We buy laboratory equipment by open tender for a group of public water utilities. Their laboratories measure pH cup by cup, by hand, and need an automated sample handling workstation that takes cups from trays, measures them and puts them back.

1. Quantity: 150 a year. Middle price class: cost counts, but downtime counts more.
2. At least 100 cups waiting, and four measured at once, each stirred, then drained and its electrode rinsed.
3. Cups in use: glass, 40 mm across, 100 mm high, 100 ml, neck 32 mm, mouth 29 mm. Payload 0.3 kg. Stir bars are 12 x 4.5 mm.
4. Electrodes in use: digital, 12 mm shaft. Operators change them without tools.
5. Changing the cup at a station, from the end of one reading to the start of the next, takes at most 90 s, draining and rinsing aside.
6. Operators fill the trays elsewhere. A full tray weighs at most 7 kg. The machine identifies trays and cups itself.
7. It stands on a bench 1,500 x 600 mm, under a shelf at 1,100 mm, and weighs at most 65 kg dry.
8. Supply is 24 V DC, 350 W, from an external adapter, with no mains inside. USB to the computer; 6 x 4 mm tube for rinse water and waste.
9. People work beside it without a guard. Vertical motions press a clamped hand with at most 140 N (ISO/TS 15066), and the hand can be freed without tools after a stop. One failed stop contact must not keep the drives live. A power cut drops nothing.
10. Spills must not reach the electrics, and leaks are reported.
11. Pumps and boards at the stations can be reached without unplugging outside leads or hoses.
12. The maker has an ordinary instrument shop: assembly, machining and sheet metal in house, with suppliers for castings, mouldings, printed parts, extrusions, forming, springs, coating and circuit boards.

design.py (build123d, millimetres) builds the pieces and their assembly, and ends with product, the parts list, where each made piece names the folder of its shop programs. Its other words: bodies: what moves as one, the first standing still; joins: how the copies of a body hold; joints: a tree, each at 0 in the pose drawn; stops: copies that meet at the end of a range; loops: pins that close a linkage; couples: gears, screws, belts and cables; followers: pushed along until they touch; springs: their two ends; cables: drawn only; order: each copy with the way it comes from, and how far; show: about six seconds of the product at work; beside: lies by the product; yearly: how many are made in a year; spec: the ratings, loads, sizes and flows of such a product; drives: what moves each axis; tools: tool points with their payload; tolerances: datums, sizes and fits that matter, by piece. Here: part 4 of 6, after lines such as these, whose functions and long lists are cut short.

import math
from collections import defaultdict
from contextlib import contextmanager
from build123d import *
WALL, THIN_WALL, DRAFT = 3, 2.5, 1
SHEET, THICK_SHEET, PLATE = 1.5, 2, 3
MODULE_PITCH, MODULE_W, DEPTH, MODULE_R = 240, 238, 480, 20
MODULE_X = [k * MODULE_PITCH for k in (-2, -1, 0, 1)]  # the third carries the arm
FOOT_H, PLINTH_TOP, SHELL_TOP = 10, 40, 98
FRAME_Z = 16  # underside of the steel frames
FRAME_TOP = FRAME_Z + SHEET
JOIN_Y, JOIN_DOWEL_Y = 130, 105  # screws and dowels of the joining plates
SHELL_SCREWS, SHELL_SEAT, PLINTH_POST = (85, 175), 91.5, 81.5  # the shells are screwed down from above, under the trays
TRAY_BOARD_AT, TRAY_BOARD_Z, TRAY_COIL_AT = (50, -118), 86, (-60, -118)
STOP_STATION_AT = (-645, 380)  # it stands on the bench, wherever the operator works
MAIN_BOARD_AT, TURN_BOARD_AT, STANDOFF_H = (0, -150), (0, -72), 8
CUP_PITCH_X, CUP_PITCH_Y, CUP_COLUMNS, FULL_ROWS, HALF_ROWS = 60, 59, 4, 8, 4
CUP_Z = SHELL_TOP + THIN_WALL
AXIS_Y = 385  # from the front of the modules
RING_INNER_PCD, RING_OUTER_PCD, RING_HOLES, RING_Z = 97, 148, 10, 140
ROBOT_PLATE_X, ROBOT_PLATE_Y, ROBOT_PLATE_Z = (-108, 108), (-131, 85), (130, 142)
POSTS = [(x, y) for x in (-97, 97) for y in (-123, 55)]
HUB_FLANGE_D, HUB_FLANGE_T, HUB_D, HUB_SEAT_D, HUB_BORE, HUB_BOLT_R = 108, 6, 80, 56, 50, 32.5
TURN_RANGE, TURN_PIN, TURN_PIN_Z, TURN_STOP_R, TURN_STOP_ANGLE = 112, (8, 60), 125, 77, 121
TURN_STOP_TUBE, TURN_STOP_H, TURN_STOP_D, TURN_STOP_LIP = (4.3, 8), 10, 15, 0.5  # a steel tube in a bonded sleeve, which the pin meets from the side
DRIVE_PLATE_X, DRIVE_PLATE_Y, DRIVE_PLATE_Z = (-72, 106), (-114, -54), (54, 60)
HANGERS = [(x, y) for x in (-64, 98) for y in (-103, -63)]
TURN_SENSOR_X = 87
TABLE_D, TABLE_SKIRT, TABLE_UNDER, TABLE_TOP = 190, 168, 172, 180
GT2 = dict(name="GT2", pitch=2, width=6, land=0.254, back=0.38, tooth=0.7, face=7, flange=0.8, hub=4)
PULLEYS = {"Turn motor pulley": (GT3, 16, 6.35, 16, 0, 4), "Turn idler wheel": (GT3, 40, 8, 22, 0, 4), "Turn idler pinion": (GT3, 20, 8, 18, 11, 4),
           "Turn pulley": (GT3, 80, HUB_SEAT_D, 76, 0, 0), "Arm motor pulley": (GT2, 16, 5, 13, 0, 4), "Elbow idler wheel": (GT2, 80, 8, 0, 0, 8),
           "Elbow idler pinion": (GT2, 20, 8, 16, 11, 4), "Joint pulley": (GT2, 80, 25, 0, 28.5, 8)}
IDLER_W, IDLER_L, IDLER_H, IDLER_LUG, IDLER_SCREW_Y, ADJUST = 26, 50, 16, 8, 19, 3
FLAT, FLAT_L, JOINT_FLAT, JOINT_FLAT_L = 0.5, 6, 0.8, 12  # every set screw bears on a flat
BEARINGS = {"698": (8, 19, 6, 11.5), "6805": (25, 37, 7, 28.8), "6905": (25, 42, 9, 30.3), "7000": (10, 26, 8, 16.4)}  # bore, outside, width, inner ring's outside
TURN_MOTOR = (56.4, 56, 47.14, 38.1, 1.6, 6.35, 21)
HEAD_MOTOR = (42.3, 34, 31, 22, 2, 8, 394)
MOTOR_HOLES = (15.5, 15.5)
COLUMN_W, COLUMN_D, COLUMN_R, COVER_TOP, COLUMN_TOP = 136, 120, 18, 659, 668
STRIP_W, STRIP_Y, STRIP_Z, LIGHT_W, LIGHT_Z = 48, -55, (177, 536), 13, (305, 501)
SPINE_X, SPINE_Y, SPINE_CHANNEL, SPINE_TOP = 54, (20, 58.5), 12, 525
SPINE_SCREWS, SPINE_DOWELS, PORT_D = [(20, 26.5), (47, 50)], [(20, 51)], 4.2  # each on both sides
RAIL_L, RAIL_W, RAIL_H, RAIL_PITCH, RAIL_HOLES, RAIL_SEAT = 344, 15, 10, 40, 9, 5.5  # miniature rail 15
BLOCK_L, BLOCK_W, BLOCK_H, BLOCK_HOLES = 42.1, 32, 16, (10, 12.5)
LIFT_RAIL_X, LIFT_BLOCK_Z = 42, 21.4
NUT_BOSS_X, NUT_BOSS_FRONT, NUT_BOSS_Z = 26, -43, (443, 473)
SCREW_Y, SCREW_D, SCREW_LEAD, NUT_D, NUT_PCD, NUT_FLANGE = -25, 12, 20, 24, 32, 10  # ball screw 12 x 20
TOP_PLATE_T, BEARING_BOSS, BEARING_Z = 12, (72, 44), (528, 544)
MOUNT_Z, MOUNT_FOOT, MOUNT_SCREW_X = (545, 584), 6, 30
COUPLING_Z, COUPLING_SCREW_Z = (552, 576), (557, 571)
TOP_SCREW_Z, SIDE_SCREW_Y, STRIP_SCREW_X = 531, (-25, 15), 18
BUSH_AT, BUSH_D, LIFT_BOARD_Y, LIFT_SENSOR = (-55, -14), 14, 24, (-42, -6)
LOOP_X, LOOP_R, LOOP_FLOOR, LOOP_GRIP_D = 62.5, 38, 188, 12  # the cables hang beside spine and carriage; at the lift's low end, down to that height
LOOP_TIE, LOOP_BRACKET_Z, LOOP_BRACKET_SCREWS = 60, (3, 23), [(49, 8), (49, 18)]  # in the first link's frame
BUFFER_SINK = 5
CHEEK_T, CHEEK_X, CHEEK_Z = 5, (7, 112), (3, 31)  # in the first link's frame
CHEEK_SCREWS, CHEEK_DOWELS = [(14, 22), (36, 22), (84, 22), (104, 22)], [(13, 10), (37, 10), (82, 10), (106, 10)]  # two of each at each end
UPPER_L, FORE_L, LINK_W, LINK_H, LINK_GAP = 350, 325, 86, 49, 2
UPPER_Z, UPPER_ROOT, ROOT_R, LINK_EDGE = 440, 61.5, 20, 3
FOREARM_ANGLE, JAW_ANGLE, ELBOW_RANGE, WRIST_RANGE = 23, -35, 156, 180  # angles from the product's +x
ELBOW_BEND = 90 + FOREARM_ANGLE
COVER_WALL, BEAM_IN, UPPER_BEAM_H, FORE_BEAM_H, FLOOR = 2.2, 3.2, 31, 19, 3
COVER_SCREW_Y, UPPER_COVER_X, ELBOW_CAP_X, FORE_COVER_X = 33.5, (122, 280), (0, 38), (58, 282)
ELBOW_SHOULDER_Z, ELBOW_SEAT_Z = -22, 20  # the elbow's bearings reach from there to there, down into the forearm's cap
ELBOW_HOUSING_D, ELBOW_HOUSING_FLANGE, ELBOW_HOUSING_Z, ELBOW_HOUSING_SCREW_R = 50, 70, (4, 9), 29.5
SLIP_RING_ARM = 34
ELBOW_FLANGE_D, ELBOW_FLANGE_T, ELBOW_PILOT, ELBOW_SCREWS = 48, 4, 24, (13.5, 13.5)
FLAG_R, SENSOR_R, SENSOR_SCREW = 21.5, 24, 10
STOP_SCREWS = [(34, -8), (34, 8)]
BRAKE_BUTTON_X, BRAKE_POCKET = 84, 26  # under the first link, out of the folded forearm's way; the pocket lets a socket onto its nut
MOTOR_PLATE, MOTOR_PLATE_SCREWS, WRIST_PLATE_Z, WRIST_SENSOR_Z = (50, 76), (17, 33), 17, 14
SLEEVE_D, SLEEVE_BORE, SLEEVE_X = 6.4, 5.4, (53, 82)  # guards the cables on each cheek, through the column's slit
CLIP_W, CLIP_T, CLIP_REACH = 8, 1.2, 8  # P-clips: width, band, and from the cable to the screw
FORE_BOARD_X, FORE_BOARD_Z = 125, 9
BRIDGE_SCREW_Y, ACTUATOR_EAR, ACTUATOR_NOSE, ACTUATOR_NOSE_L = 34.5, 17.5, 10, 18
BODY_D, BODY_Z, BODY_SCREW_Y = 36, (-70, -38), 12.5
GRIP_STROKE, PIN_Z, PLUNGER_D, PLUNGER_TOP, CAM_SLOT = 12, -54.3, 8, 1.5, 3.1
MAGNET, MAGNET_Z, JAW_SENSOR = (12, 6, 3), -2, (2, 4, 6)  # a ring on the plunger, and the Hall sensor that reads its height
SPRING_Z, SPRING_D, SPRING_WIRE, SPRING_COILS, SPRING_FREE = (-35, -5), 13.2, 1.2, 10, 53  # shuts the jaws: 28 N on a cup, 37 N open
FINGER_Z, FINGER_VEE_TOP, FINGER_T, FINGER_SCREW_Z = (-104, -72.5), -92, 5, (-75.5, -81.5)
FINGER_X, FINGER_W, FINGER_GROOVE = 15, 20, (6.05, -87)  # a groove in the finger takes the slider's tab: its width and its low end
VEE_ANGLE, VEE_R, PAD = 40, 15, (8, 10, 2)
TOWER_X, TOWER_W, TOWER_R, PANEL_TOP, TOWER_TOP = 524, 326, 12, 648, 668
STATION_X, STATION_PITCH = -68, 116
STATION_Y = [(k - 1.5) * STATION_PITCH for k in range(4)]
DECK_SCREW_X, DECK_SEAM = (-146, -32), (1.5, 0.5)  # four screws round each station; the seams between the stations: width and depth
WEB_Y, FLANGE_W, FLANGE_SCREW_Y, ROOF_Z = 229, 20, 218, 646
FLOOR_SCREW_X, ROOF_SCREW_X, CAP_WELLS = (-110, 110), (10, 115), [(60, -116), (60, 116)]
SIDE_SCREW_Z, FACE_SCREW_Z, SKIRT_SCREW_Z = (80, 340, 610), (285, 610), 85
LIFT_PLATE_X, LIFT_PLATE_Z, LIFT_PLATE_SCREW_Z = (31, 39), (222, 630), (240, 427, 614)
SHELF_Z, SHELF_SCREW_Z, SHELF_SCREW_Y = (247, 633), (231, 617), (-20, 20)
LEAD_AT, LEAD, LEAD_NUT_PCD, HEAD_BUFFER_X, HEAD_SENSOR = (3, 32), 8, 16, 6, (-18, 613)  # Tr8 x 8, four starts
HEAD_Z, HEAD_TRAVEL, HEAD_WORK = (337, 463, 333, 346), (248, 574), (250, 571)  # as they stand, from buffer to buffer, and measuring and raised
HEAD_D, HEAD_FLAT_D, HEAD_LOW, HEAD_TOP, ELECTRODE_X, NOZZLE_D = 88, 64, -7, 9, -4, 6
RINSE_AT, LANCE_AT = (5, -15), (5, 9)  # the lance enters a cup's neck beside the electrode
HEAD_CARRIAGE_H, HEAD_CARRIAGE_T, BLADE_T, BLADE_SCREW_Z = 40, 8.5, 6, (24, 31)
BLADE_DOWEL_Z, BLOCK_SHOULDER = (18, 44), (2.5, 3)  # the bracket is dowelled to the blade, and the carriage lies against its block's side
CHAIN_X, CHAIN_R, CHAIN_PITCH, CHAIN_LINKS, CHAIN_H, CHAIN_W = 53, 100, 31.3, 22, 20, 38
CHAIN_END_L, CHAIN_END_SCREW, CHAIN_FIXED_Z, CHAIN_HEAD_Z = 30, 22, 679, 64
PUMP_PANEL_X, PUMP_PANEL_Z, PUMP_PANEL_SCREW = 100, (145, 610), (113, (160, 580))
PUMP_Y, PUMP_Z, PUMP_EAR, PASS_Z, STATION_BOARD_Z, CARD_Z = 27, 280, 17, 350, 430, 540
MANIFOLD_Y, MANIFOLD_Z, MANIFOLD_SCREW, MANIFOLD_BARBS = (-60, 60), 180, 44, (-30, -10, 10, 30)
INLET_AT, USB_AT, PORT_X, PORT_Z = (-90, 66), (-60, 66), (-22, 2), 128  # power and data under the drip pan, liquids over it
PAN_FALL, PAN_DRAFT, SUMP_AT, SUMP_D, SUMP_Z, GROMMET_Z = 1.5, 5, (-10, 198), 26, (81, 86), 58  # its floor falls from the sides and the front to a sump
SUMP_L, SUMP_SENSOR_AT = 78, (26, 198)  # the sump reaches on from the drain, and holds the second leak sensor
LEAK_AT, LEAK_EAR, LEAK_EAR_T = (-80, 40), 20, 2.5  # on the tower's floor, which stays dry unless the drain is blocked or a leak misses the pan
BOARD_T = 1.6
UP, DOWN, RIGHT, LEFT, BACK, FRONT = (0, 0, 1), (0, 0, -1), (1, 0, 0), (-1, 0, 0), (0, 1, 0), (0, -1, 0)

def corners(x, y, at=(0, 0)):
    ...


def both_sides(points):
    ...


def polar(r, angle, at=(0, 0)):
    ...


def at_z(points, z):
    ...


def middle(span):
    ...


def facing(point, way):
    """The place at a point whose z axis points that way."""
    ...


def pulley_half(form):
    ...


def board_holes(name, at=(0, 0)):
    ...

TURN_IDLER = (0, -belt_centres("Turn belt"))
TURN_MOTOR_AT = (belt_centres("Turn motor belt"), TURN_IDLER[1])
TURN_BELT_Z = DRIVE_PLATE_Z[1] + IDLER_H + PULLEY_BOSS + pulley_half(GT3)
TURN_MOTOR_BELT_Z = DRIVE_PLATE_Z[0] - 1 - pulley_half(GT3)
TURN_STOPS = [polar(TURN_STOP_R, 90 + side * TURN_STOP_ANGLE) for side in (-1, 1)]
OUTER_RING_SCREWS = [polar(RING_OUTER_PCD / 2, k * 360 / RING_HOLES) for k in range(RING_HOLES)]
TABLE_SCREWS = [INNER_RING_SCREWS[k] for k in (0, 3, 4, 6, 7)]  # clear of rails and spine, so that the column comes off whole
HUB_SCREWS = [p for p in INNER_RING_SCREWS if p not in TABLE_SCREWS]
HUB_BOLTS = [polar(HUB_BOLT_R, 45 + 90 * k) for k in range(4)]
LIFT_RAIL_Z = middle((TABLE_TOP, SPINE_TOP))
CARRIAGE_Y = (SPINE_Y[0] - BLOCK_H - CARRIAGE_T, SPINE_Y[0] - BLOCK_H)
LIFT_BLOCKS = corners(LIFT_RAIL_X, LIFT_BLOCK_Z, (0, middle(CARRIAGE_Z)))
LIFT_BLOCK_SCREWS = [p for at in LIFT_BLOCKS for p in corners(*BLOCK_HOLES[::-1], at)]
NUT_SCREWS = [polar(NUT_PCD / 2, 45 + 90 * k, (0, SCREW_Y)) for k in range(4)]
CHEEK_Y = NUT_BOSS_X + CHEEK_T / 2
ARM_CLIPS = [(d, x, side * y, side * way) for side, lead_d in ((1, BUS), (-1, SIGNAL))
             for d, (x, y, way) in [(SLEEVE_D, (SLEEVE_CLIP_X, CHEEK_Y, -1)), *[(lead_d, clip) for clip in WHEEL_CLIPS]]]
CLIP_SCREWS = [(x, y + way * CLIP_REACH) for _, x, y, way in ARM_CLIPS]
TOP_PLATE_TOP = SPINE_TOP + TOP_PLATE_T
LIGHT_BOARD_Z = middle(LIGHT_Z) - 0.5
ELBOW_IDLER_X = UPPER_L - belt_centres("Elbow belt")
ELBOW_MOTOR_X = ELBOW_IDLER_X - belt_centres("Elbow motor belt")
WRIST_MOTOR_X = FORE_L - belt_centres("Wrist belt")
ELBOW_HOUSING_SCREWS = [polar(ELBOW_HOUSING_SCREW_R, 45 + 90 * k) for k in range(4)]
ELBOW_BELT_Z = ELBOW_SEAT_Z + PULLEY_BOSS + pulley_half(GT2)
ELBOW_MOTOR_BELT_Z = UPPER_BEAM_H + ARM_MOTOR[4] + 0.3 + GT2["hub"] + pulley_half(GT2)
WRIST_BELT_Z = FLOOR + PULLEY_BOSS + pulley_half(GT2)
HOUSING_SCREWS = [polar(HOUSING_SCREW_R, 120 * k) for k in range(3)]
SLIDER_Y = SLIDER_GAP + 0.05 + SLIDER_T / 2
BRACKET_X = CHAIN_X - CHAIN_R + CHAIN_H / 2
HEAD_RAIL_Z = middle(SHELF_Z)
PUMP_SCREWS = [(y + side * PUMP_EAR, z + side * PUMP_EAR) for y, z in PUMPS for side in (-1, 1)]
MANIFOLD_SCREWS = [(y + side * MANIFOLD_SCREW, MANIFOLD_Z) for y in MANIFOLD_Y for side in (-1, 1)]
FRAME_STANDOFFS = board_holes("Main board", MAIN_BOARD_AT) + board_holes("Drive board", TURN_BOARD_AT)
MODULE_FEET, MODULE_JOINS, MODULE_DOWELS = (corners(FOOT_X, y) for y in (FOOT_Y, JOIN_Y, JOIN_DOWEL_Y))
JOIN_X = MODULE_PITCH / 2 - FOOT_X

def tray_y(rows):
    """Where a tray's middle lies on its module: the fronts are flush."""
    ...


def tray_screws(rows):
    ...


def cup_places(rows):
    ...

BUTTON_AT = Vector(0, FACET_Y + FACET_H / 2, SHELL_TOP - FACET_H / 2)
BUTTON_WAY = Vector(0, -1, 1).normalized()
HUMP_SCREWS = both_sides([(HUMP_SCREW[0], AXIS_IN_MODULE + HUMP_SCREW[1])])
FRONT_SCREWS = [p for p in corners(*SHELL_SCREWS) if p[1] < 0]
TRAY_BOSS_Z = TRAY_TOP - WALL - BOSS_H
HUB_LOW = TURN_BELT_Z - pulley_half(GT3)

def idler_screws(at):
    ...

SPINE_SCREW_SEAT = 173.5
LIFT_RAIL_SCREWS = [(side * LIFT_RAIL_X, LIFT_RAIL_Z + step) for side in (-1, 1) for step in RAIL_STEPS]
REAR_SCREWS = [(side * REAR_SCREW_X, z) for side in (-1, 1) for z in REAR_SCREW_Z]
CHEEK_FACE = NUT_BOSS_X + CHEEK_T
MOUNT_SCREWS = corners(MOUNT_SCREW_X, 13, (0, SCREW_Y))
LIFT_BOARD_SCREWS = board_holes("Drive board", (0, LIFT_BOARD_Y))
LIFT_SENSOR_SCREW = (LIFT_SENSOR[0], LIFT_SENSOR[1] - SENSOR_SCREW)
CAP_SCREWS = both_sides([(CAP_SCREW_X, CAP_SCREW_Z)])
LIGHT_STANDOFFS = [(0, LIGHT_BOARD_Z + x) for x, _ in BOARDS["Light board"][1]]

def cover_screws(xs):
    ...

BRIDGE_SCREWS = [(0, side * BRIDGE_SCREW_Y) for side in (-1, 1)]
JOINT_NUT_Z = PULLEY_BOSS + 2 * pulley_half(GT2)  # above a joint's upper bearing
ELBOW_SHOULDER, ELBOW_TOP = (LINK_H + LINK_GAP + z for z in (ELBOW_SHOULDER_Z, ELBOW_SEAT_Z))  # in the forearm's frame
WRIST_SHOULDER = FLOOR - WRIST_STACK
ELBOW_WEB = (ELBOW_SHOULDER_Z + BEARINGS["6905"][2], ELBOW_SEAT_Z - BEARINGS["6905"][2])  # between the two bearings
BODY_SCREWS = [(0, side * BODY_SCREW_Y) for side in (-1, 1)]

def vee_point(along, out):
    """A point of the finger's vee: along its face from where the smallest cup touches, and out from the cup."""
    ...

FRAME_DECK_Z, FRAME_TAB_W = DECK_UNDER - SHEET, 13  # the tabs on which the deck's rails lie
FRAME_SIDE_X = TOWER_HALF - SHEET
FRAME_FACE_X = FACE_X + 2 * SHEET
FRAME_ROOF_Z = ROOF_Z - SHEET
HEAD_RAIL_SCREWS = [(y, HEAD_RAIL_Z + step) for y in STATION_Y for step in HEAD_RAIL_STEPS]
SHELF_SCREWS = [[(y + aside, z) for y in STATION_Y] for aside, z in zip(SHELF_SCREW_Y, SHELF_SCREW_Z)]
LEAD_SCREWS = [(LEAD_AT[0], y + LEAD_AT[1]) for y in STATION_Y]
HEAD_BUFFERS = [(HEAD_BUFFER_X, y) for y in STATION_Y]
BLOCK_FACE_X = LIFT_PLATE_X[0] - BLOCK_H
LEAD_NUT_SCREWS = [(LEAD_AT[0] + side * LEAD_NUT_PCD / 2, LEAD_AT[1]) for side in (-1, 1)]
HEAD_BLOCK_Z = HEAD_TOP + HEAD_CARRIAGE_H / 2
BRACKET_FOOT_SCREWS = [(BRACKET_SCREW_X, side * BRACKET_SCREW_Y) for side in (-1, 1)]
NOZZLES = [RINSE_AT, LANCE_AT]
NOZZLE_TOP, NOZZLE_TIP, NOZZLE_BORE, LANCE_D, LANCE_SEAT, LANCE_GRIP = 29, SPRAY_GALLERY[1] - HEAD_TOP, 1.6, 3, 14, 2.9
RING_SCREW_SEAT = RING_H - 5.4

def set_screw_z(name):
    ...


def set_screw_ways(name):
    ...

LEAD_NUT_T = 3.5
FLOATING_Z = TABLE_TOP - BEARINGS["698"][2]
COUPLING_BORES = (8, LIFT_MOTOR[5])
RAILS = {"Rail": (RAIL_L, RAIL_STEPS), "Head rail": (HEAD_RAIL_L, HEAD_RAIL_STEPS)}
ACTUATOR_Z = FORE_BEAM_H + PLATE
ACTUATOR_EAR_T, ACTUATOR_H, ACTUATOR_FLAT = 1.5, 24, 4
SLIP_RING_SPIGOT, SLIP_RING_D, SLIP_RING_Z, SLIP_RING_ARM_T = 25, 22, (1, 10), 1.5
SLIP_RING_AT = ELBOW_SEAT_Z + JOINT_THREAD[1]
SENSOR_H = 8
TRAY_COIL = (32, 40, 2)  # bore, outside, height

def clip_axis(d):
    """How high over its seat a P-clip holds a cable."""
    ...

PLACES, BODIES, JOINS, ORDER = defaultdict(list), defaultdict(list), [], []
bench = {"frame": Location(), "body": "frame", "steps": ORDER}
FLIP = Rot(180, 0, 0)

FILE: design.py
@contextmanager
def working(**state):
    """Sets the frame in which places are given, the body that pieces belong to, or the list of steps."""
    before = dict(bench)
    bench.update(state)
    yield
    bench.update(before)


def spot(frame, point):
    return [round(v, 3) for v in (frame * Pos(point)).position]


def heading(frame, way):
    return [round(v, 5) for v in (frame * Pos(way)).position - frame.position]


def step(copies, way, travel, **manner):
    if "path" in manner:
        manner["path"] = [heading(bench["frame"], move) for move in manner["path"]]
    bench["steps"].append({"put": copies, **(manner or {"from": heading(bench["frame"], way), "travel": travel})})


@contextmanager
def group(name, way=UP, travel=100, **manner):
    """What is built aside and then put in as one."""
    steps = []
    with working(steps=steps):
        yield
    bench["steps"].append({"group": name, "steps": steps})
    step(["@" + name], way, travel, **manner)


def place(name, where, body=None):
    PLACES[name].append(bench["frame"] * (where if isinstance(where, Location) else Pos(where)))
    BODIES[body or bench["body"]].append(last(name))
    return last(name)


def last(name):
    return f"{name}-{len(PLACES[name])}"


def put(name, *places, way=UP, travel=60, body=None, join=None, **manner):
    """Copies of a piece as one step; join names the piece to whose last copy they are joined, and how."""
    copies = [place(name, where, body) for where in places or [Location()]]
    step(copies, way, travel, **manner)
    if join:
        JOINS.extend([copy, last(join[0]), join[1]] for copy in copies)


def put_unit(parts, where, way=UP, travel=60):
    """The parts of a bought unit, each on its body."""
    step([place(name, where, body) for name, body in parts.items()], way, travel)


def fasten(kind, d, length, points, way, body=None, join=None, travel=None):
    """Screws or pins that come from that way; the points are where their heads bear, or their outer ends."""
    pin = kind in ("Dowel", "Pull dowel", "Stop pin")
    name = f"{kind} {'' if pin or kind == 'Tapping screw' else 'M'}{d}x{length}"
    turn = FLIP if pin else Location()
    put(name, *[facing(p, way) * turn for p in points], way=way, travel=travel or length + 3, body=body, join=join)


def press_in(name, points, way, sheet):
    """Clinch nuts whose bodies point that way; standoffs and studs, which come from the other side, likewise."""
    put(name, *[facing(p, way) for p in points], way=way if name.startswith("Clinch nut") else -Vector(way), travel=15, join=(sheet, "press"))


def put_bearing(kind, where, way, housing, body, travel=25):
    put_unit({f"Bearing {kind} outer ring": None, f"Bearing {kind} inner ring": body}, where if isinstance(where, Location) else Pos(where), way, travel)
    JOINS.append([last(f"Bearing {kind} outer ring"), last(housing), "press"])


def seat_bearings(kind, count, shaft):
    """The inner rings of the last bearings sit tight on this shaft."""
    rings = len(PLACES[f"Bearing {kind} inner ring"])
    JOINS.extend([f"Bearing {kind} inner ring-{rings - k}", last(shaft), "press"] for k in range(count))


def put_pulley(name, where, way, body, flat=FLAT):
    _, _, bore, _, _, length = PULLEYS[name]
    with working(body=body), group(f"{name} {len(PLACES[name]) + 1}", way, 30), working(frame=bench["frame"] * where):
        put(name)
        for out in set_screw_ways(name):
            fasten("Set screw", 3, length, [Vector(out) * (bore / 2 - flat + length) + Vector(0, 0, set_screw_z(name))], out)


def put_belt(name, small, angle, z):
    put(name, Pos(*small, z) * Rot(0, 0, angle), in_place="wound")  # slipped over the pulleys and tightened in the slots


def put_sensor(where, way, screw=14):
    put("Home sensor", where, way=way, travel=20)
    with working(frame=bench["frame"] * where):
        fasten("Cap screw", 3, screw, [(SENSOR_SCREW, 0, SENSOR_H)], UP)


def put_board(name, where, screw=("Button screw", 3, 6)):
    with working(frame=bench["frame"] * where):
        put(name, travel=20)
        fasten(*screw, at_z(board_holes(name), BOARD_T), UP)


def put_idler(where, shaft, body):
    """The idler block with its two bearings and its shaft; z = 0 is the underside of the lower bearing.
    That bearing is pressed onto the shaft first, and goes into the block by its outer ring; the upper one is pressed on by both rings, with the shaft's end on the anvil."""
    put("Idler block", where)
    low = min(spot(where, (0, 0, z))[2] for z in (0, IDLER_H))
    x, y, _ = where.position
    with group(f"{body} shaft", DOWN, 60):
        put(shaft, (x, y, low), body=body)
        put_bearing("698", (x, y, low), UP, "Idler block", body, 50)
    put_bearing("698", (x, y, low + IDLER_H - BEARINGS["698"][2]), UP, "Idler block", body, 40)
    seat_bearings("698", 2, shaft)


def put_panel_part(name, where, panel):
    with working(frame=bench["frame"] * where):
        put(name, travel=40)
        put("Panel nut", (0, 0, -panel - 3), way=DOWN, travel=35)


def put_joining_plate(x):
    """A plate with its dowels, under a unit's edge."""
    with group(f"joining plate {len(PLACES['Joining plate']) + 1}", DOWN, 20), working(frame=bench["frame"] * Pos(x, 0, FOOT_H)):
        put("Joining plate")
        fasten("Dowel", 5, 12, at_z(corners(JOIN_X, JOIN_DOWEL_Y), 12 - PLATE), UP, join=("Joining plate", "press"))


def fasten_joins(points):
    fasten("Button screw", 4, 12, at_z(points, FRAME_TOP), UP)


# ---- Frames
MODULES = [Pos(x, DEPTH / 2, 0) for x in MODULE_X]
ROBOT = MODULE_X.index(0)
CARRIED_PLATES = [(), (-1,), (-1, 1), ()]  # the sides on which a module carries the joining plate; the tower carries the fourth
COLUMN = Pos(0, AXIS_Y, 0)
UPPER = Pos(0, AXIS_Y, UPPER_Z) * Rot(0, 0, -90)
FORE = UPPER * Pos(UPPER_L, 0, -LINK_H - LINK_GAP) * Rot(0, 0, ELBOW_BEND)
HAND = FORE * Pos(FORE_L, 0, 0) * Rot(0, 0, JAW_ANGLE - FOREARM_ANGLE)
TOWER = Pos(TOWER_X, DEPTH / 2, 0)
HEADS = [Pos(0, y, z) for y, z in zip(STATION_Y, HEAD_Z)]  # in the tower's frame
MAIN_BOARD, TURN_BOARD = (Pos(*at, FRAME_Z + STANDOFF_H) for at in (MAIN_BOARD_AT, TURN_BOARD_AT))
TRAY_BOARD = Pos(*TRAY_BOARD_AT, TRAY_BOARD_Z) * FLIP
LIFT_BOARD = Pos(0, LIFT_BOARD_Y, TOP_PLATE_TOP + STANDOFF_H) * Rot(0, 0, 180)
FORE_BOARD = Pos(FORE_BOARD_X, 0, FORE_BOARD_Z)
STRIP = Plane.XZ.offset(-STRIP_Y).location
LIGHT_BOARD = STRIP * Pos(0, LIGHT_BOARD_Z, SHEET - STANDOFF_H - BOARD_T) * Rot(0, 0, -90)
PANEL = Plane.YZ.offset(PUMP_PANEL_X + THICK_SHEET).location  # x runs along the tower's y, y upward
# A station's rinse pump delivers upward, to the head; its drain pump is mounted head down, and delivers from the head to the waste manifold.
PUMP_FRAMES = [{"rinse": Pos(y - PUMP_Y, PUMP_Z), "drain": Pos(y + PUMP_Y, PUMP_Z) * Rot(0, 0, 180)} for y in STATION_Y]  # on the panel
PORT_FACE = DEPTH / 2 + SHEET
SUPPLY_SOCKET, USB_SOCKET, *UNIONS = (Plane((x, PORT_FACE, z), x_dir=LEFT, z_dir=BACK).location for x, z in (INLET_AT, USB_AT, *[(x, PORT_Z) for x in PORT_X]))
BUTTON = Plane(BUTTON_AT, x_dir=RIGHT, z_dir=BUTTON_WAY).location
TURN_MOTOR_FACE = Pos(*TURN_MOTOR_AT, DRIVE_PLATE_Z[1]) * FLIP * Rot(0, 0, 180)
TURN_SENSOR = Pos(TURN_SENSOR_X, 0, ROBOT_PLATE_Z[0]) * FLIP
LIFT_MOTOR_FACE = Pos(0, SCREW_Y, MOUNT_Z[1]) * FLIP
LIFT_SENSOR_AT = Pos(*LIFT_SENSOR, SPINE_TOP - STANDOFF_H) * Rot(0, 0, -90) * FLIP  # on a pillar: the carriage crosses its axis 7 mm before the buffer
ELBOW_MOTOR_FACE = Pos(ELBOW_MOTOR_X, 0, UPPER_BEAM_H) * Rot(0, 0, -90)
BRAKE_BUTTON = Pos(BRAKE_BUTTON_X, 0, 0) * FLIP
ELBOW_SENSOR = Pos(UPPER_L, SENSOR_R, UPPER_BEAM_H) * Rot(0, 0, 90)
WRIST_MOTOR_FACE = Pos(WRIST_MOTOR_X, 0, WRIST_PLATE_Z + PLATE) * Rot(0, 0, 90) * FLIP
WRIST_SENSOR = Pos(FORE_L + SENSOR_R, 0, WRIST_SENSOR_Z)
ACTUATOR = Pos(FORE_L, 0, ACTUATOR_Z)
JAW_SENSOR_AT = ACTUATOR * Pos(-ACTUATOR_FLAT, 0, -ACTUATOR_NOSE_L)
SLIP_RING = Pos(UPPER_L, 0, SLIP_RING_AT)
HEAD_MOTOR_FACES = [Pos(x, y, SHELF_Z[0] - THICK_SHEET) for x, y in LEAD_SCREWS]
HEAD_SENSORS = [Plane((LIFT_PLATE_X[0], y + HEAD_SENSOR[0], HEAD_SENSOR[1]), x_dir=FRONT, z_dir=LEFT).location for y in STATION_Y]
STATION_BOARDS, CARDS = ([PANEL * Pos(y, z, STANDOFF_H - THICK_SHEET) for y in STATION_Y] for z in (STATION_BOARD_Z, CARD_Z))
PAD_Z = middle((FINGER_Z[0], FINGER_VEE_TOP))
CARRIED_CUP = cup_places(FULL_ROWS)[9]  # the one in the first tray that the working cycle takes
LEAK_SENSOR = Pos(*LEAK_AT, FRAME_TOP)
SUMP_SENSOR = Pos(*SUMP_SENSOR_AT, SUMP_Z[0])
STOP_STATION = Pos(*STOP_STATION_AT, 0)


def assemble_turn_drive():
    put("Robot plate")
    put_unit({"Slewing outer ring": None, "Slewing inner ring": "column"}, Pos(0, 0, RING_Z))
    fasten("Cap screw", 5, 25, at_z(OUTER_RING_SCREWS, RING_Z + RING_SCREW_SEAT), UP)
    with working(body="column"):
        with group("hub", DOWN):
            put("Hub")
            fasten("Stop pin", *TURN_PIN, [(0, HUB_BORE / 2 + TURN_PIN[1], TURN_PIN_Z)], BACK, join=("Hub", "press"))
        fasten("Cap screw", 5, 20, at_z(HUB_SCREWS, RING_Z - HUB_FLANGE_T), DOWN)
    stops = at_z(TURN_STOPS, ROBOT_PLATE_Z[0] - TURN_STOP_H)
    for at in stops:
        put_unit({"Turn stop tube": None, "Turn stop sleeve": None}, Pos(at), DOWN, 20)
        JOINS.append([last("Turn stop sleeve"), last("Turn stop tube"), "glue"])  # they come bonded
    fasten("Cap screw", 4, 18, stops, DOWN)
    put_sensor(TURN_SENSOR, DOWN)
    put("Turn pulley", (0, 0, TURN_BELT_Z), way=DOWN, travel=30, body="column")
    fasten("Cap screw", 4, 25, at_z(HUB_BOLTS, HUB_LOW), DOWN, "column")
    put("Hanger", *[Pos(p) * FLIP for p in at_z(HANGERS, ROBOT_PLATE_Z[0])], way=DOWN, travel=20)
    with group("turn gear", DOWN):
        put("Drive plate")
        with group("turn idler"):
            put_idler(Pos(*TURN_IDLER, DRIVE_PLATE_Z[1]), "Turn idler shaft", "turn idler")
            put_pulley("Turn idler pinion", Pos(*TURN_IDLER, TURN_BELT_Z), UP, "turn idler")
        fasten("Cap screw", 4, 14, at_z(idler_screws(TURN_IDLER), DRIVE_PLATE_Z[1] + IDLER_LUG), UP)
        put_pulley("Turn idler wheel", Pos(*TURN_IDLER, TURN_MOTOR_BELT_Z) * Rot(0, 0, 90) * FLIP, DOWN, "turn idler")
        with group("turn motor"):
            put_unit({"Turn motor": None, "Turn motor rotor": "turn rotor"}, TURN_MOTOR_FACE)
            put_pulley("Turn motor pulley", Pos(*TURN_MOTOR_AT, TURN_MOTOR_BELT_Z), DOWN, "turn rotor")
        fasten("Cap screw", 4, 10, at_z(corners(TURN_MOTOR[2] / 2, TURN_MOTOR[2] / 2, TURN_MOTOR_AT), DRIVE_PLATE_Z[1] + 5), UP)
        put_belt("Turn motor belt", TURN_MOTOR_AT, 180, TURN_MOTOR_BELT_Z)
    fasten("Cap screw", 5, 14, at_z(HANGERS, DRIVE_PLATE_Z[0]), DOWN)
    put_belt("Turn belt", TURN_IDLER, 90, TURN_BELT_Z)


def assemble_module(k):
    robot = k == ROBOT
    put("Base frame")
    press_in("Clinch nut M4", at_z(MODULE_FEET, FRAME_TOP), UP, "Base frame")
    if robot:
        press_in("Clinch standoff", at_z(FRAME_STANDOFFS, FRAME_Z), UP, "Base frame")
        with working(frame=COLUMN):
            put("Post", *at_z(POSTS, FRAME_TOP))
            fasten("Button screw", 5, 10, at_z(POSTS, FRAME_Z), DOWN)
    put("Plinth", way=DOWN, travel=130)
    put("Rubber foot", *at_z(MODULE_FEET, FOOT_H), way=DOWN, travel=15)
    for side in CARRIED_PLATES[k]:
        put_joining_plate(side * MODULE_PITCH / 2)
        fasten_joins([p for p in MODULE_JOINS if p[0] * side > 0])
    if robot:
        put_board("Main board", MAIN_BOARD)
        put_board("Drive board", TURN_BOARD)
        with working(frame=COLUMN):
            with group("turn drive", UP, 130):
                assemble_turn_drive()
            fasten("Cap screw", 5, 20, at_z(POSTS, ROBOT_PLATE_Z[1]), UP)
        put("Turn cover", travel=140)
        fasten("Cap screw", 4, 10, at_z(HUMP_SCREWS, ROBOT_PLATE_Z[1] + THIN_WALL), UP)


def close_module(k):
    robot = k == ROBOT
    shell = "Robot shell" if robot else "Base shell"
    with group(f"shell {k + 1}", UP, 140):
        put(shell)
        put("Tray coil", (*TRAY_COIL_AT, SHELL_TOP - WALL - TRAY_COIL[2]), way=DOWN, join=(shell, "glue"))
        put_board("Tray board", TRAY_BOARD, ("Tapping screw", 2.9, 9.5))
        if robot:
            put_panel_part("Power button", BUTTON, WALL)
    fasten("Tapping screw", 3.5, 13, at_z(FRONT_SCREWS if robot else corners(*SHELL_SCREWS), SHELL_SEAT + THIN_WALL), UP)


def assemble_tray(k):
    rows, kind = (HALF_ROWS, "Half tray") if k == ROBOT else (FULL_ROWS, "Tray")
    with working(frame=MODULES[k] * Pos(0, tray_y(rows), 0)):
        with group(f"tray {k + 1}", UP, 20):
            put(f"{kind} bottom")
            put("Tray tag", (TRAY_COIL_AT[0], TRAY_COIL_AT[1] - tray_y(rows), CUP_Z), join=(f"{kind} bottom", "glue"))
            put(f"{kind} top", travel=70)
            fasten("Tapping screw", 3.5, 13, at_z(tray_screws(rows), TRAY_BOSS_Z - THIN_WALL), DOWN)
        JOINS.append([last(f"{kind} bottom"), "Robot shell-1" if k == ROBOT else f"Base shell-{k + (k < ROBOT)}", "rests"])
        put("Cup", *at_z([p for p in cup_places(rows) if k or p != CARRIED_CUP], CUP_Z), travel=70, join=(f"{kind} bottom", "rests"))
        if not k:
            put("Cup", (*CARRIED_CUP, CUP_Z), travel=70, body="cup")


def put_rail(name, where, blocks, body):
    """A rail with its screws, and its blocks at these distances from its middle."""
    length, steps = RAILS[name]
    with working(frame=bench["frame"] * where):
        put(name, travel=30)
        fasten("Cap screw", 3, 12, [(x, 0, RAIL_SEAT) for x in steps], UP)
        for x in sorted(blocks):
            put(f"{name} block", (x, 0, 0), way=RIGHT, travel=length / 2 - x + BLOCK_L, body=body)


def assemble_column():
    with group("spine"):
        put("Turntable")
        fasten("Dowel", 5, 12, at_z(both_sides(SPINE_DOWELS), TABLE_TOP + 6), UP, join=("Turntable", "press"))
        put("Spine")
        fasten("Cap screw", 5, 20, at_z(both_sides(SPINE_SCREWS), SPINE_SCREW_SEAT), DOWN)
    fasten("Cap screw", 5, 20, at_z(TABLE_SCREWS, TABLE_TOP - 5.5), UP)
    put_bearing("698", (0, SCREW_Y, FLOATING_Z - 0.5), UP, "Turntable", "lift screw")
    put("Rubber buffer", Pos(0, 0, TABLE_TOP - BUFFER_SINK) * FLIP, travel=20)
    for side in (-1, 1):
        put_rail("Rail", Plane((side * LIFT_RAIL_X, SPINE_Y[0], LIFT_RAIL_Z), x_dir=UP, z_dir=FRONT).location, {z - LIFT_RAIL_Z for _, z in LIFT_BLOCKS}, "arm")
    with working(body="arm"):
        with group("carriage", UP, 360):
            put("Carriage")
            step([place("Ball screw", (0, SCREW_Y, 0), "lift screw"), place("Ball nut", (0, SCREW_Y, NUT_BOSS_Z[0]))], DOWN, 170)
            seat_bearings("698", 1, "Ball screw")
            fasten("Cap screw", 4, 18, at_z(NUT_SCREWS, NUT_BOSS_Z[0] - NUT_FLANGE), DOWN)
        fasten("Cap screw", 3, 8, [(x, CARRIAGE_Y[0] + 3.5, z) for x, z in LIFT_BLOCK_SCREWS], FRONT)
        with working(frame=UPPER):
            for side in (-1, 1):
                put("Cheek", Plane.XZ.offset(-side * CHEEK_Y - CHEEK_T / 2).location, way=(0, side, 0), travel=40)
                fasten_cheek(side, CHEEK_SCREWS[:2], CHEEK_DOWELS[:2], "Carriage")
                bracket = Pos(0, 0, middle(LOOP_BRACKET_Z)) * (FLIP if side < 0 else Location())
                put("Cable bracket", bracket, way=(0, side, 0), travel=20)
                fasten("Button screw", 3, 6, [(x, side * (CHEEK_FACE + SHEET), z) for x, z in LOOP_BRACKET_SCREWS], (0, side, 0))
                put("Cable tie", bracket * Pos(LOOP_R, LOOP_TIE, 0), join=("Cable bracket", "tie"), in_place="tied")
    with group("top plate"):
        put("Top plate")
        fasten("Dowel", 5, 16, at_z(both_sides(SPINE_DOWELS), SPINE_TOP - 7), DOWN, join=("Top plate", "press"))
        put("Rubber buffer", (0, 2, SPINE_TOP + BUFFER_SINK), way=DOWN, travel=20)
        put("Board pillar", Pos(*LIFT_SENSOR_SCREW, SPINE_TOP) * FLIP, way=DOWN, travel=15)
        put_sensor(LIFT_SENSOR_AT, DOWN, 12)
        put("Cable bush 5", (*BUSH_AT, TOP_PLATE_TOP), travel=20, join=("Top plate", "press"))
        for side in (-1, 1):
            put("Loop grip", Pos(side * LOOP_X, LOOP_R, SPINE_TOP) * Rot(0, 0, 90 - 90 * side), way=(side, 0, 0), travel=20, join=("Top plate", "press"))
    fasten("Cap screw", 5, 20, at_z(both_sides(SPINE_SCREWS), TOP_PLATE_TOP - 5.5), UP)
    for z in (BEARING_Z[0], middle(BEARING_Z)):
        put_unit({"Bearing 7000 outer ring": None, "Bearing 7000 inner ring": "lift screw"}, Pos(0, SCREW_Y, z), UP, 40)
    with working(body="lift screw"):
        put("Thin nut M10x1", (0, SCREW_Y, BEARING_Z[1]), travel=25)
        put("Coupling", (0, SCREW_Y, 0), travel=20)
        fasten("Set screw", 4, 5, [(0, SCREW_Y - COUPLING_BORES[0] / 2 + FLAT - 5, COUPLING_SCREW_Z[0])], FRONT)
    with group("lift motor"):
        put("Motor mount", (0, SCREW_Y, 0))
        step([place("Lift motor", LIFT_MOTOR_FACE), place("Lift motor rotor", LIFT_MOTOR_FACE * Rot(0, 0, -90), "lift screw")], UP, 60)
        fasten("Cap screw", 3, 40, at_z(corners(*MOTOR_HOLES, (0, SCREW_Y)), MOUNT_Z[0] + 3), DOWN)
    fasten("Cap screw", 4, 14, at_z(MOUNT_SCREWS, MOUNT_Z[0] + MOUNT_FOOT), UP)
    fasten("Set screw", 4, 6, [(0, SCREW_Y - COUPLING_BORES[1] / 2 + FLAT - 6, COUPLING_SCREW_Z[1])], FRONT, "lift screw")
    put("Board pillar", *at_z(LIFT_BOARD_SCREWS, TOP_PLATE_TOP), travel=15)
    put_board("Drive board", LIFT_BOARD, ("Button screw", 3, 6))
    with group("light strip", path=[(0, 0, 4), (0, -80, 0)]):
        put("Slot strip", STRIP)
        press_in("Clinch standoff", [(x, STRIP_Y - SHEET, z) for x, z in LIGHT_STANDOFFS], BACK, "Slot strip")
        put("Light lens", STRIP * Pos(0, 0, -THICK_SHEET), way=BACK, travel=15, join=("Slot strip", "glue"))
        put("Light board", LIGHT_BOARD, way=BACK, travel=15)
        fasten("Button screw", 3, 6, [(x, STRIP_Y - SHEET + STANDOFF_H + BOARD_T, z) for x, z in LIGHT_STANDOFFS], BACK)
    fasten("Button screw", 3, 6, [(side * STRIP_SCREW_X, STRIP_Y - SHEET, TOP_SCREW_Z) for side in (-1, 1)], FRONT)
    with group("column front", path=[(0, 0, 2.5), (0, -150, 0)]):
        put("Column front")
        put("Emblem window", Plane.XZ.offset(COLUMN_D / 2 - SHEET - THICK_SHEET).location, way=BACK, travel=100, join=("Column front", "glue"))
    for side in (-1, 1):
        fasten("Button screw", 3, 8, [(side * COLUMN_W / 2, y, TOP_SCREW_Z) for y in SIDE_SCREW_Y], (side, 0, 0))
    put("Column back", path=[(0, 0, 2.5), (0, 50, 0)])
    fasten("Button screw", 3, 6, [(x, COLUMN_D / 2, z) for x, z in REAR_SCREWS], BACK)
    put("Column cap", travel=25)
    fasten("Tapping screw", 2.9, 9.5, [(x, COLUMN_D / 2, z) for x, z in CAP_SCREWS], BACK)


def fasten_cheek(side, screws, dowels, into):
    y, way = side * CHEEK_FACE, (0, side, 0)
    fasten("Pull dowel", 5, 12, [(x, y, z) for x, z in dowels], way, join=(into, "press"))
    fasten("Cap screw", 5, 14, [(x, y, z) for x, z in screws], way)

def assemble_gripper():
    put("Gripper body")
    put("Gripper spring", (0, 0, SPRING_Z[0]))
    put("Plunger", body="plunger")
    put("Plunger magnet", (0, 0, MAGNET_Z), travel=10, body="plunger", join=("Plunger", "glue"))
    jaws = {"jaw 1": Location(), "jaw 2": Rot(0, 0, 180)}
    for jaw, turn in jaws.items():
        put("Slider", turn, way=DOWN, travel=25, body=jaw)
    fasten("Dowel", 3, 15, [(0, 7.5, PIN_Z)], BACK, "plunger", ("Plunger", "press"), BODY_D)
    put("Wrist shaft")
    put("Gripper plate", (0, 0, BODY_Z[0]), way=BACK, travel=50)
    fasten("Cap screw", 3, 40, at_z(BODY_SCREWS, BODY_Z[0] - THICK_SHEET), DOWN)
    for jaw, turn in jaws.items():
        with working(frame=HAND * turn, body=jaw):
            with group(jaw, RIGHT, 25):
                put("Finger")
                for side in (-1, 1):
                    (x, y), way = vee_point(1.3, 0), (*polar(-1, side * VEE_ANGLE), 0)
                    pad = Plane((x, side * y, PAD_Z), x_dir=(-way[1], way[0], 0), z_dir=way)
                    put("Finger pad", pad.location, way=way, travel=10, join=("Finger", "glue"))
            fasten("Cap screw", 3, 10, [(FINGER_X + FINGER_T, SLIDER_Y, z) for z in FINGER_SCREW_Z], RIGHT)


def put_joint_pulley(frame, z, body):
    """The pulley with its flag, on the flat of the shaft in that frame, and the lock nut that draws it, the inner rings and the spacer together."""
    with working(frame=frame * Pos(0, 0, z + JOINT_NUT_Z), body=body):
        put_pulley("Joint pulley", Pos(0, 0, -pulley_half(GT2)) * Rot(0, 0, 90), UP, body, JOINT_FLAT)
        put("Lock nut", travel=15)
        fasten("Stop pin", 3, 10, [(-FLAG_R, 0, 5)], UP, join=("Joint pulley", "press"))


def put_arm_motor(name, face, plate_z, belt_z, body):
    """A flat motor on its slotted plate, with its pulley."""
    x, way = face.position.X, heading(face, UP)
    with group(name):
        put("Motor plate", (x, 0, plate_z))
        put_unit({"Arm motor": None, "Arm motor rotor": body}, face, -Vector(way), 30)
        with working(frame=bench["frame"] * face):
            fasten("Button screw", 3, 6, at_z(corners(*MOTOR_HOLES), PLATE), UP)
        put_pulley("Arm motor pulley", face * Pos(0, 0, abs(belt_z - face.position.Z)) * Rot(0, 180, 0), way, body)
    fasten("Cap screw", 3, 10, at_z(corners(*MOTOR_PLATE_SCREWS, (x, 0)), plate_z + PLATE), UP)


def put_link_cover(name, xs, beam_h):
    with group(name, UP, 100):
        put(name)
        put("Brass insert", *[Pos(p) * FLIP for p in at_z(cover_screws(xs), beam_h)], way=DOWN, travel=50, join=(name, "press"))
    fasten("Cap screw", 3, 12, at_z(cover_screws(xs), beam_h - 7), DOWN, travel=beam_h + 10)


def assemble_forearm():
    width = BEARINGS["6805"][2]
    put("Forearm beam")
    with group("wrist housing", DOWN):
        put("Wrist housing", (FORE_L, 0, 0))
        put_bearing("6805", (FORE_L, 0, FLOOR - width), UP, "Wrist housing", "wrist")
        put("Wrist spacer", (FORE_L, 0, WRIST_SHOULDER + width), way=DOWN, body="wrist")
        put_unit({"Bearing 6805 outer ring": None, "Bearing 6805 inner ring": "wrist"}, Pos(FORE_L, 0, WRIST_SHOULDER), DOWN, 50)
        JOINS.append([last("Bearing 6805 outer ring"), last("Wrist housing"), "press"])
    fasten("Button screw", 3, 8, [(FORE_L + x, y, FLOOR) for x, y in HOUSING_SCREWS], UP)
    with working(frame=HAND, body="wrist"), group("gripper", DOWN, 80):
        assemble_gripper()
    seat_bearings("6805", 2, "Wrist shaft")
    put_joint_pulley(HAND, FLOOR, "wrist")
    put_arm_motor("wrist motor", WRIST_MOTOR_FACE, WRIST_PLATE_Z, WRIST_BELT_Z, "wrist rotor")
    put_belt("Wrist belt", (WRIST_MOTOR_X, 0), 0, WRIST_BELT_Z)
    put_sensor(WRIST_SENSOR, UP)
    put("Actuator bridge", (FORE_L, 0, FORE_BEAM_H))
    fasten("Cap screw", 3, 10, [(FORE_L + x, y, ACTUATOR_Z) for x, y in BRIDGE_SCREWS], UP)
    with group("actuator", UP, 60):
        put_unit({"Gripper actuator": None, "Gripper actuator screw": "gripper rod"}, ACTUATOR)
        put("Jaw sensor", JAW_SENSOR_AT, way=LEFT, travel=15, join=("Gripper actuator", "glue"))
    fasten("Cap screw", 3, 5, [(FORE_L, side * ACTUATOR_EAR, ACTUATOR_Z + ACTUATOR_EAR_T) for side in (-1, 1)], UP)
    put_board("Drive board", FORE_BOARD)
    put("Elbow shaft")
    fasten("Cap screw", 4, 12, at_z(corners(*ELBOW_SCREWS), FORE_BEAM_H + ELBOW_FLANGE_T), UP)
    put_link_cover("Elbow cap", ELBOW_CAP_X, FORE_BEAM_H)
    put_link_cover("Forearm cover", FORE_COVER_X, FORE_BEAM_H)


def assemble_arm():
    with group("arm", RIGHT, 80):
        put("Upper arm beam")
        put_panel_part("Brake button", BRAKE_BUTTON, FLOOR)
        with group("elbow housing", DOWN), working(frame=UPPER * Pos(UPPER_L, 0, 0)):
            put("Elbow housing")
            put_bearing("6905", (0, 0, ELBOW_SHOULDER_Z), DOWN, "Elbow housing", "forearm")
            put("Elbow spacer", (0, 0, ELBOW_WEB[0]), body="forearm")
            put_bearing("6905", (0, 0, ELBOW_WEB[1]), UP, "Elbow housing", "forearm")
        fasten("Cap screw", 4, 12, [(UPPER_L + x, y, ELBOW_HOUSING_Z[0]) for x, y in ELBOW_HOUSING_SCREWS], DOWN)
        with working(frame=FORE, body="forearm"), group("forearm", DOWN):
            assemble_forearm()
        seat_bearings("6905", 2, "Elbow shaft")
        put_joint_pulley(FORE, ELBOW_TOP, "forearm")
        put_arm_motor("elbow motor", ELBOW_MOTOR_FACE, UPPER_BEAM_H, ELBOW_MOTOR_BELT_Z, "elbow rotor")
        with group("elbow idler"):
            put_idler(Pos(ELBOW_IDLER_X, 0, ELBOW_SEAT_Z) * FLIP, "Elbow idler shaft", "elbow idler")
            put_pulley("Elbow idler pinion", Pos(ELBOW_IDLER_X, 0, ELBOW_BELT_Z), UP, "elbow idler")
        fasten("Cap screw", 4, 18, at_z(idler_screws((ELBOW_IDLER_X, 0)), ELBOW_SEAT_Z), UP)
        put_belt("Elbow belt", (ELBOW_IDLER_X, 0), 0, ELBOW_BELT_Z)
        put_pulley("Elbow idler wheel", Pos(ELBOW_IDLER_X, 0, ELBOW_MOTOR_BELT_Z), UP, "elbow idler")
        put_belt("Elbow motor belt", (ELBOW_MOTOR_X, 0), 0, ELBOW_MOTOR_BELT_Z)
        put("Elbow stop", (UPPER_L, 0, UPPER_BEAM_H), travel=20)
        fasten("Cap screw", 3, 10, [(UPPER_L + x, y, UPPER_BEAM_H + PLATE) for x, y in STOP_SCREWS], UP)
        put_sensor(ELBOW_SENSOR, UP)
        put("Board pillar", (UPPER_L, -SLIP_RING_ARM, UPPER_BEAM_H), travel=15)
        put_unit({"Slip ring stator": None, "Slip ring rotor": "forearm"}, SLIP_RING, UP, 40)
        JOINS.append([last("Slip ring rotor"), last("Elbow shaft"), "press"])
        fasten("Button screw", 3, 6, [(UPPER_L, -SLIP_RING_ARM, UPPER_BEAM_H + STANDOFF_H + SLIP_RING_ARM_T)], UP)
    for side in (-1, 1):
        fasten_cheek(side, CHEEK_SCREWS[2:], CHEEK_DOWELS[2:], "Upper arm beam")
    for d, x, y, way in ARM_CLIPS:
        where = Pos(x, y, UPPER_BEAM_H) * Rot(0, 0, 90 - 90 * way)
        if d == SLEEVE_D:
            with group(f"sleeve {len(PLACES['Cable sleeve']) + 1}", UP, 20):
                put(f"Cable clip {d}", where)
                put("Cable sleeve", facing((0, y, UPPER_BEAM_H + clip_axis(d)), RIGHT), way=LEFT, travel=15, join=(f"Cable clip {d}", "clamp"))
        else:
            put(f"Cable clip {d}", where, travel=20)
    fasten("Button screw", 3, 8, at_z(CLIP_SCREWS, UPPER_BEAM_H + 2 * CLIP_T), UP)
    put_link_cover("Upper arm cover", UPPER_COVER_X, UPPER_BEAM_H)


def assemble_head_lifts():
    x = LIFT_PLATE_X[0]
    put("Lift plate")
    for k, y in enumerate(STATION_Y):
        put_rail("Head rail", Plane((x, y, HEAD_RAIL_Z), x_dir=UP, z_dir=LEFT).location, [HEAD_Z[k] + HEAD_BLOCK_Z - HEAD_RAIL_Z], f"head {k + 1}")
        put_sensor(HEAD_SENSORS[k], LEFT)
    with group("head drives", LEFT):
        put("Motor shelf")
        press_in("Clinch nut M4", at_z(HEAD_BUFFERS, SHELF_Z[0] - THICK_SHEET), DOWN, "Motor shelf")
        put("Rubber buffer", *[Pos(p) * FLIP for p in at_z(HEAD_BUFFERS, SHELF_Z[0])], travel=15)
        for k, head in enumerate(HEADS):
            step([place("Head motor", HEAD_MOTOR_FACES[k]), place("Lead screw", HEAD_MOTOR_FACES[k], f"head screw {k + 1}"),
                  place("Lead nut", head * Pos(*LEAD_AT, HEAD_TOP), f"head {k + 1}")], DOWN, HEAD_MOTOR[6] + 10)
            fasten("Button screw", 3, 6, at_z(corners(*MOTOR_HOLES, LEAD_SCREWS[k]), SHELF_Z[0]), UP)
            with working(frame=TOWER * head, body=f"head {k + 1}"):
                put("Head carriage", travel=300)
                fasten("Dowel", 3, 8, [(BRACKET_X, 0, z) for z in BLADE_DOWEL_Z], LEFT, join=("Head carriage", "press"))
                fasten("Cap screw", 3, 10, at_z(LEAD_NUT_SCREWS, HEAD_TOP - LEAD_NUT_T), DOWN)
    fasten("Cap screw", 4, 8, [(x - THICK_SHEET, y, z) for y, z in SHELF_SCREWS[0]], LEFT)
    for k, head in enumerate(HEADS):
        with working(frame=TOWER * head, body=f"head {k + 1}"):
            fasten("Cap screw", 3, 12, [(BLOCK_FACE_X - HEAD_CARRIAGE_T, y, z) for y, z in corners(*BLOCK_HOLES[::-1], (0, HEAD_BLOCK_Z))], LEFT)
    with group("top shelf"):
        put("Top shelf")
        press_in("Clinch nut M4", at_z(HEAD_BUFFERS, SHELF_Z[1] + THICK_SHEET), UP, "Top shelf")
        put("Flanged bush", *at_z(LEAD_SCREWS, SHELF_Z[1] + THICK_SHEET), travel=15, join=("Top shelf", "press"))
        put("Rubber buffer", *at_z(HEAD_BUFFERS, SHELF_Z[1]), way=DOWN, travel=15)
    fasten("Cap screw", 4, 8, [(LIFT_PLATE_X[1] + THICK_SHEET, y, z) for y, z in SHELF_SCREWS[1]], RIGHT)


def assemble_pump_panel():
    put("Pump panel")
    for side in (-1, 1):
        press_in("Clinch nut M4", [(PUMP_PANEL_SCREW[0], side * (WEB_Y - THICK_SHEET), z) for z in PUMP_PANEL_SCREW[1]], (0, -side, 0), "Pump panel")
    for where in STATION_BOARDS + CARDS:
        name = "Measuring card" if where in CARDS else "Station board"
        with working(frame=TOWER * where):
            press_in("Clinch standoff", at_z(board_holes(name), -STANDOFF_H), UP, "Pump panel")
        put_board(name, where)
    with working(frame=TOWER * PANEL):
        press_in("Clinch nut M3", at_z(PUMP_SCREWS + MANIFOLD_SCREWS, -THICK_SHEET), DOWN, "Pump panel")
        put("Panel grommet", *[(y, PASS_Z, 0) for y in STATION_Y], travel=20)
        put("Pump", *[frame for pair in PUMP_FRAMES for frame in pair.values()])
        put("Manifold", *[(y, MANIFOLD_Z, 0) for y in MANIFOLD_Y], travel=20)
        fasten("Cap screw", 3, 6, at_z(PUMP_SCREWS + MANIFOLD_SCREWS, 2), UP)


def assemble_end_frame(name, side):
    y = side * FLANGE_SCREW_Y
    with group(name, (0, side, 0)):
        put(name)
        press_in("Clinch nut M4", [(x, y, FRAME_ROOF_Z - SHEET) for x in ROOF_SCREW_X] + [(x, y, FRAME_DECK_Z - SHEET) for x in DECK_SCREW_X], DOWN, name)
        press_in("Clinch nut M4", [(FRAME_SIDE_X - SHEET, y, z) for z in SIDE_SCREW_Z], LEFT, name)
        press_in("Clinch nut M4", [(FRAME_FACE_X + SHEET, y, z) for z in FACE_SCREW_Z], RIGHT, name)
        press_in("Clinch nut M3", [(SHEET - FRAME_SIDE_X, y, SKIRT_SCREW_Z)], RIGHT, name)
        press_in("Clinch nut M4", [(x, y, FRAME_TOP + SHEET) for x in FLOOR_SCREW_X], UP, name)
    fasten("Button screw", 4, 6, [(x, y, FRAME_Z) for x in FLOOR_SCREW_X], DOWN)


def assemble_port_panel():
    put("Port panel")
    put_panel_part("Supply socket", SUPPLY_SOCKET, SHEET)
    put_panel_part("USB socket", USB_SOCKET, SHEET)
    put("Bulkhead union", *UNIONS, way=BACK, travel=40)
    put("Union nut", *[union * Pos(0, 0, -SHEET - 4) for union in UNIONS], way=FRONT, travel=40)


def assemble_head():
    put("Probe head", (STATION_X, 0, 0))
    put("Nozzle", *[(STATION_X + x, y, HEAD_TOP) for x, y in NOZZLES], travel=30, join=("Probe head", "press"))
    put("Spray ring", (STATION_X, 0, 0), way=DOWN, travel=20, join=("Probe head", "press"))
    put("Suction lance", (STATION_X + LANCE_AT[0], LANCE_AT[1], HEAD_TOP + NOZZLE_TIP + LANCE_SEAT), way=DOWN, travel=30, join=("Nozzle", "press"))
    put("Head bracket")
    fasten("Tapping screw", 2.9, 9.5, at_z(BRACKET_FOOT_SCREWS, HEAD_TOP + PLATE), UP)


def chain_pins(head_z):
    """The (x, z) of a chain's pivots, from the tower over the arch to a head at that height."""
    def along(s, arch):
        rise = arch - CHAIN_FIXED_Z
        if s < rise:
            return CHAIN_X + CHAIN_R, CHAIN_FIXED_Z + s
        if s < rise + math.pi * CHAIN_R:
            return polar(CHAIN_R, math.degrees((s - rise) / CHAIN_R), (CHAIN_X, arch))
        return CHAIN_X - CHAIN_R, arch - (s - rise - math.pi * CHAIN_R)

    arch = (CHAIN_FIXED_Z + head_z + CHAIN_HEAD_Z + CHAIN_LINKS * CHAIN_PITCH - math.pi * CHAIN_R) / 2
    for _ in range(6):
        s, pins = 0, [along(0, arch)]
        for _ in range(CHAIN_LINKS):
            for _ in range(5):
                s += CHAIN_PITCH - math.dist(along(s, arch), pins[-1])
            pins.append(along(s, arch))
        arch += (head_z + CHAIN_HEAD_Z - pins[-1][1]) / 2
    return pins


def chain_angles(head_z):
    """Each link's direction, in degrees from +x toward +z."""
    pins = chain_pins(head_z)
    return [math.degrees(math.atan2(b[1] - a[1], b[0] - a[0])) % 360 for a, b in zip(pins, pins[1:])]


def chain_links(k):
    return [Pos(x, STATION_Y[k], z) * Rot(0, -angle, 0) for (x, z), angle in zip(chain_pins(HEAD_Z[k]), chain_angles(HEAD_Z[k]))]
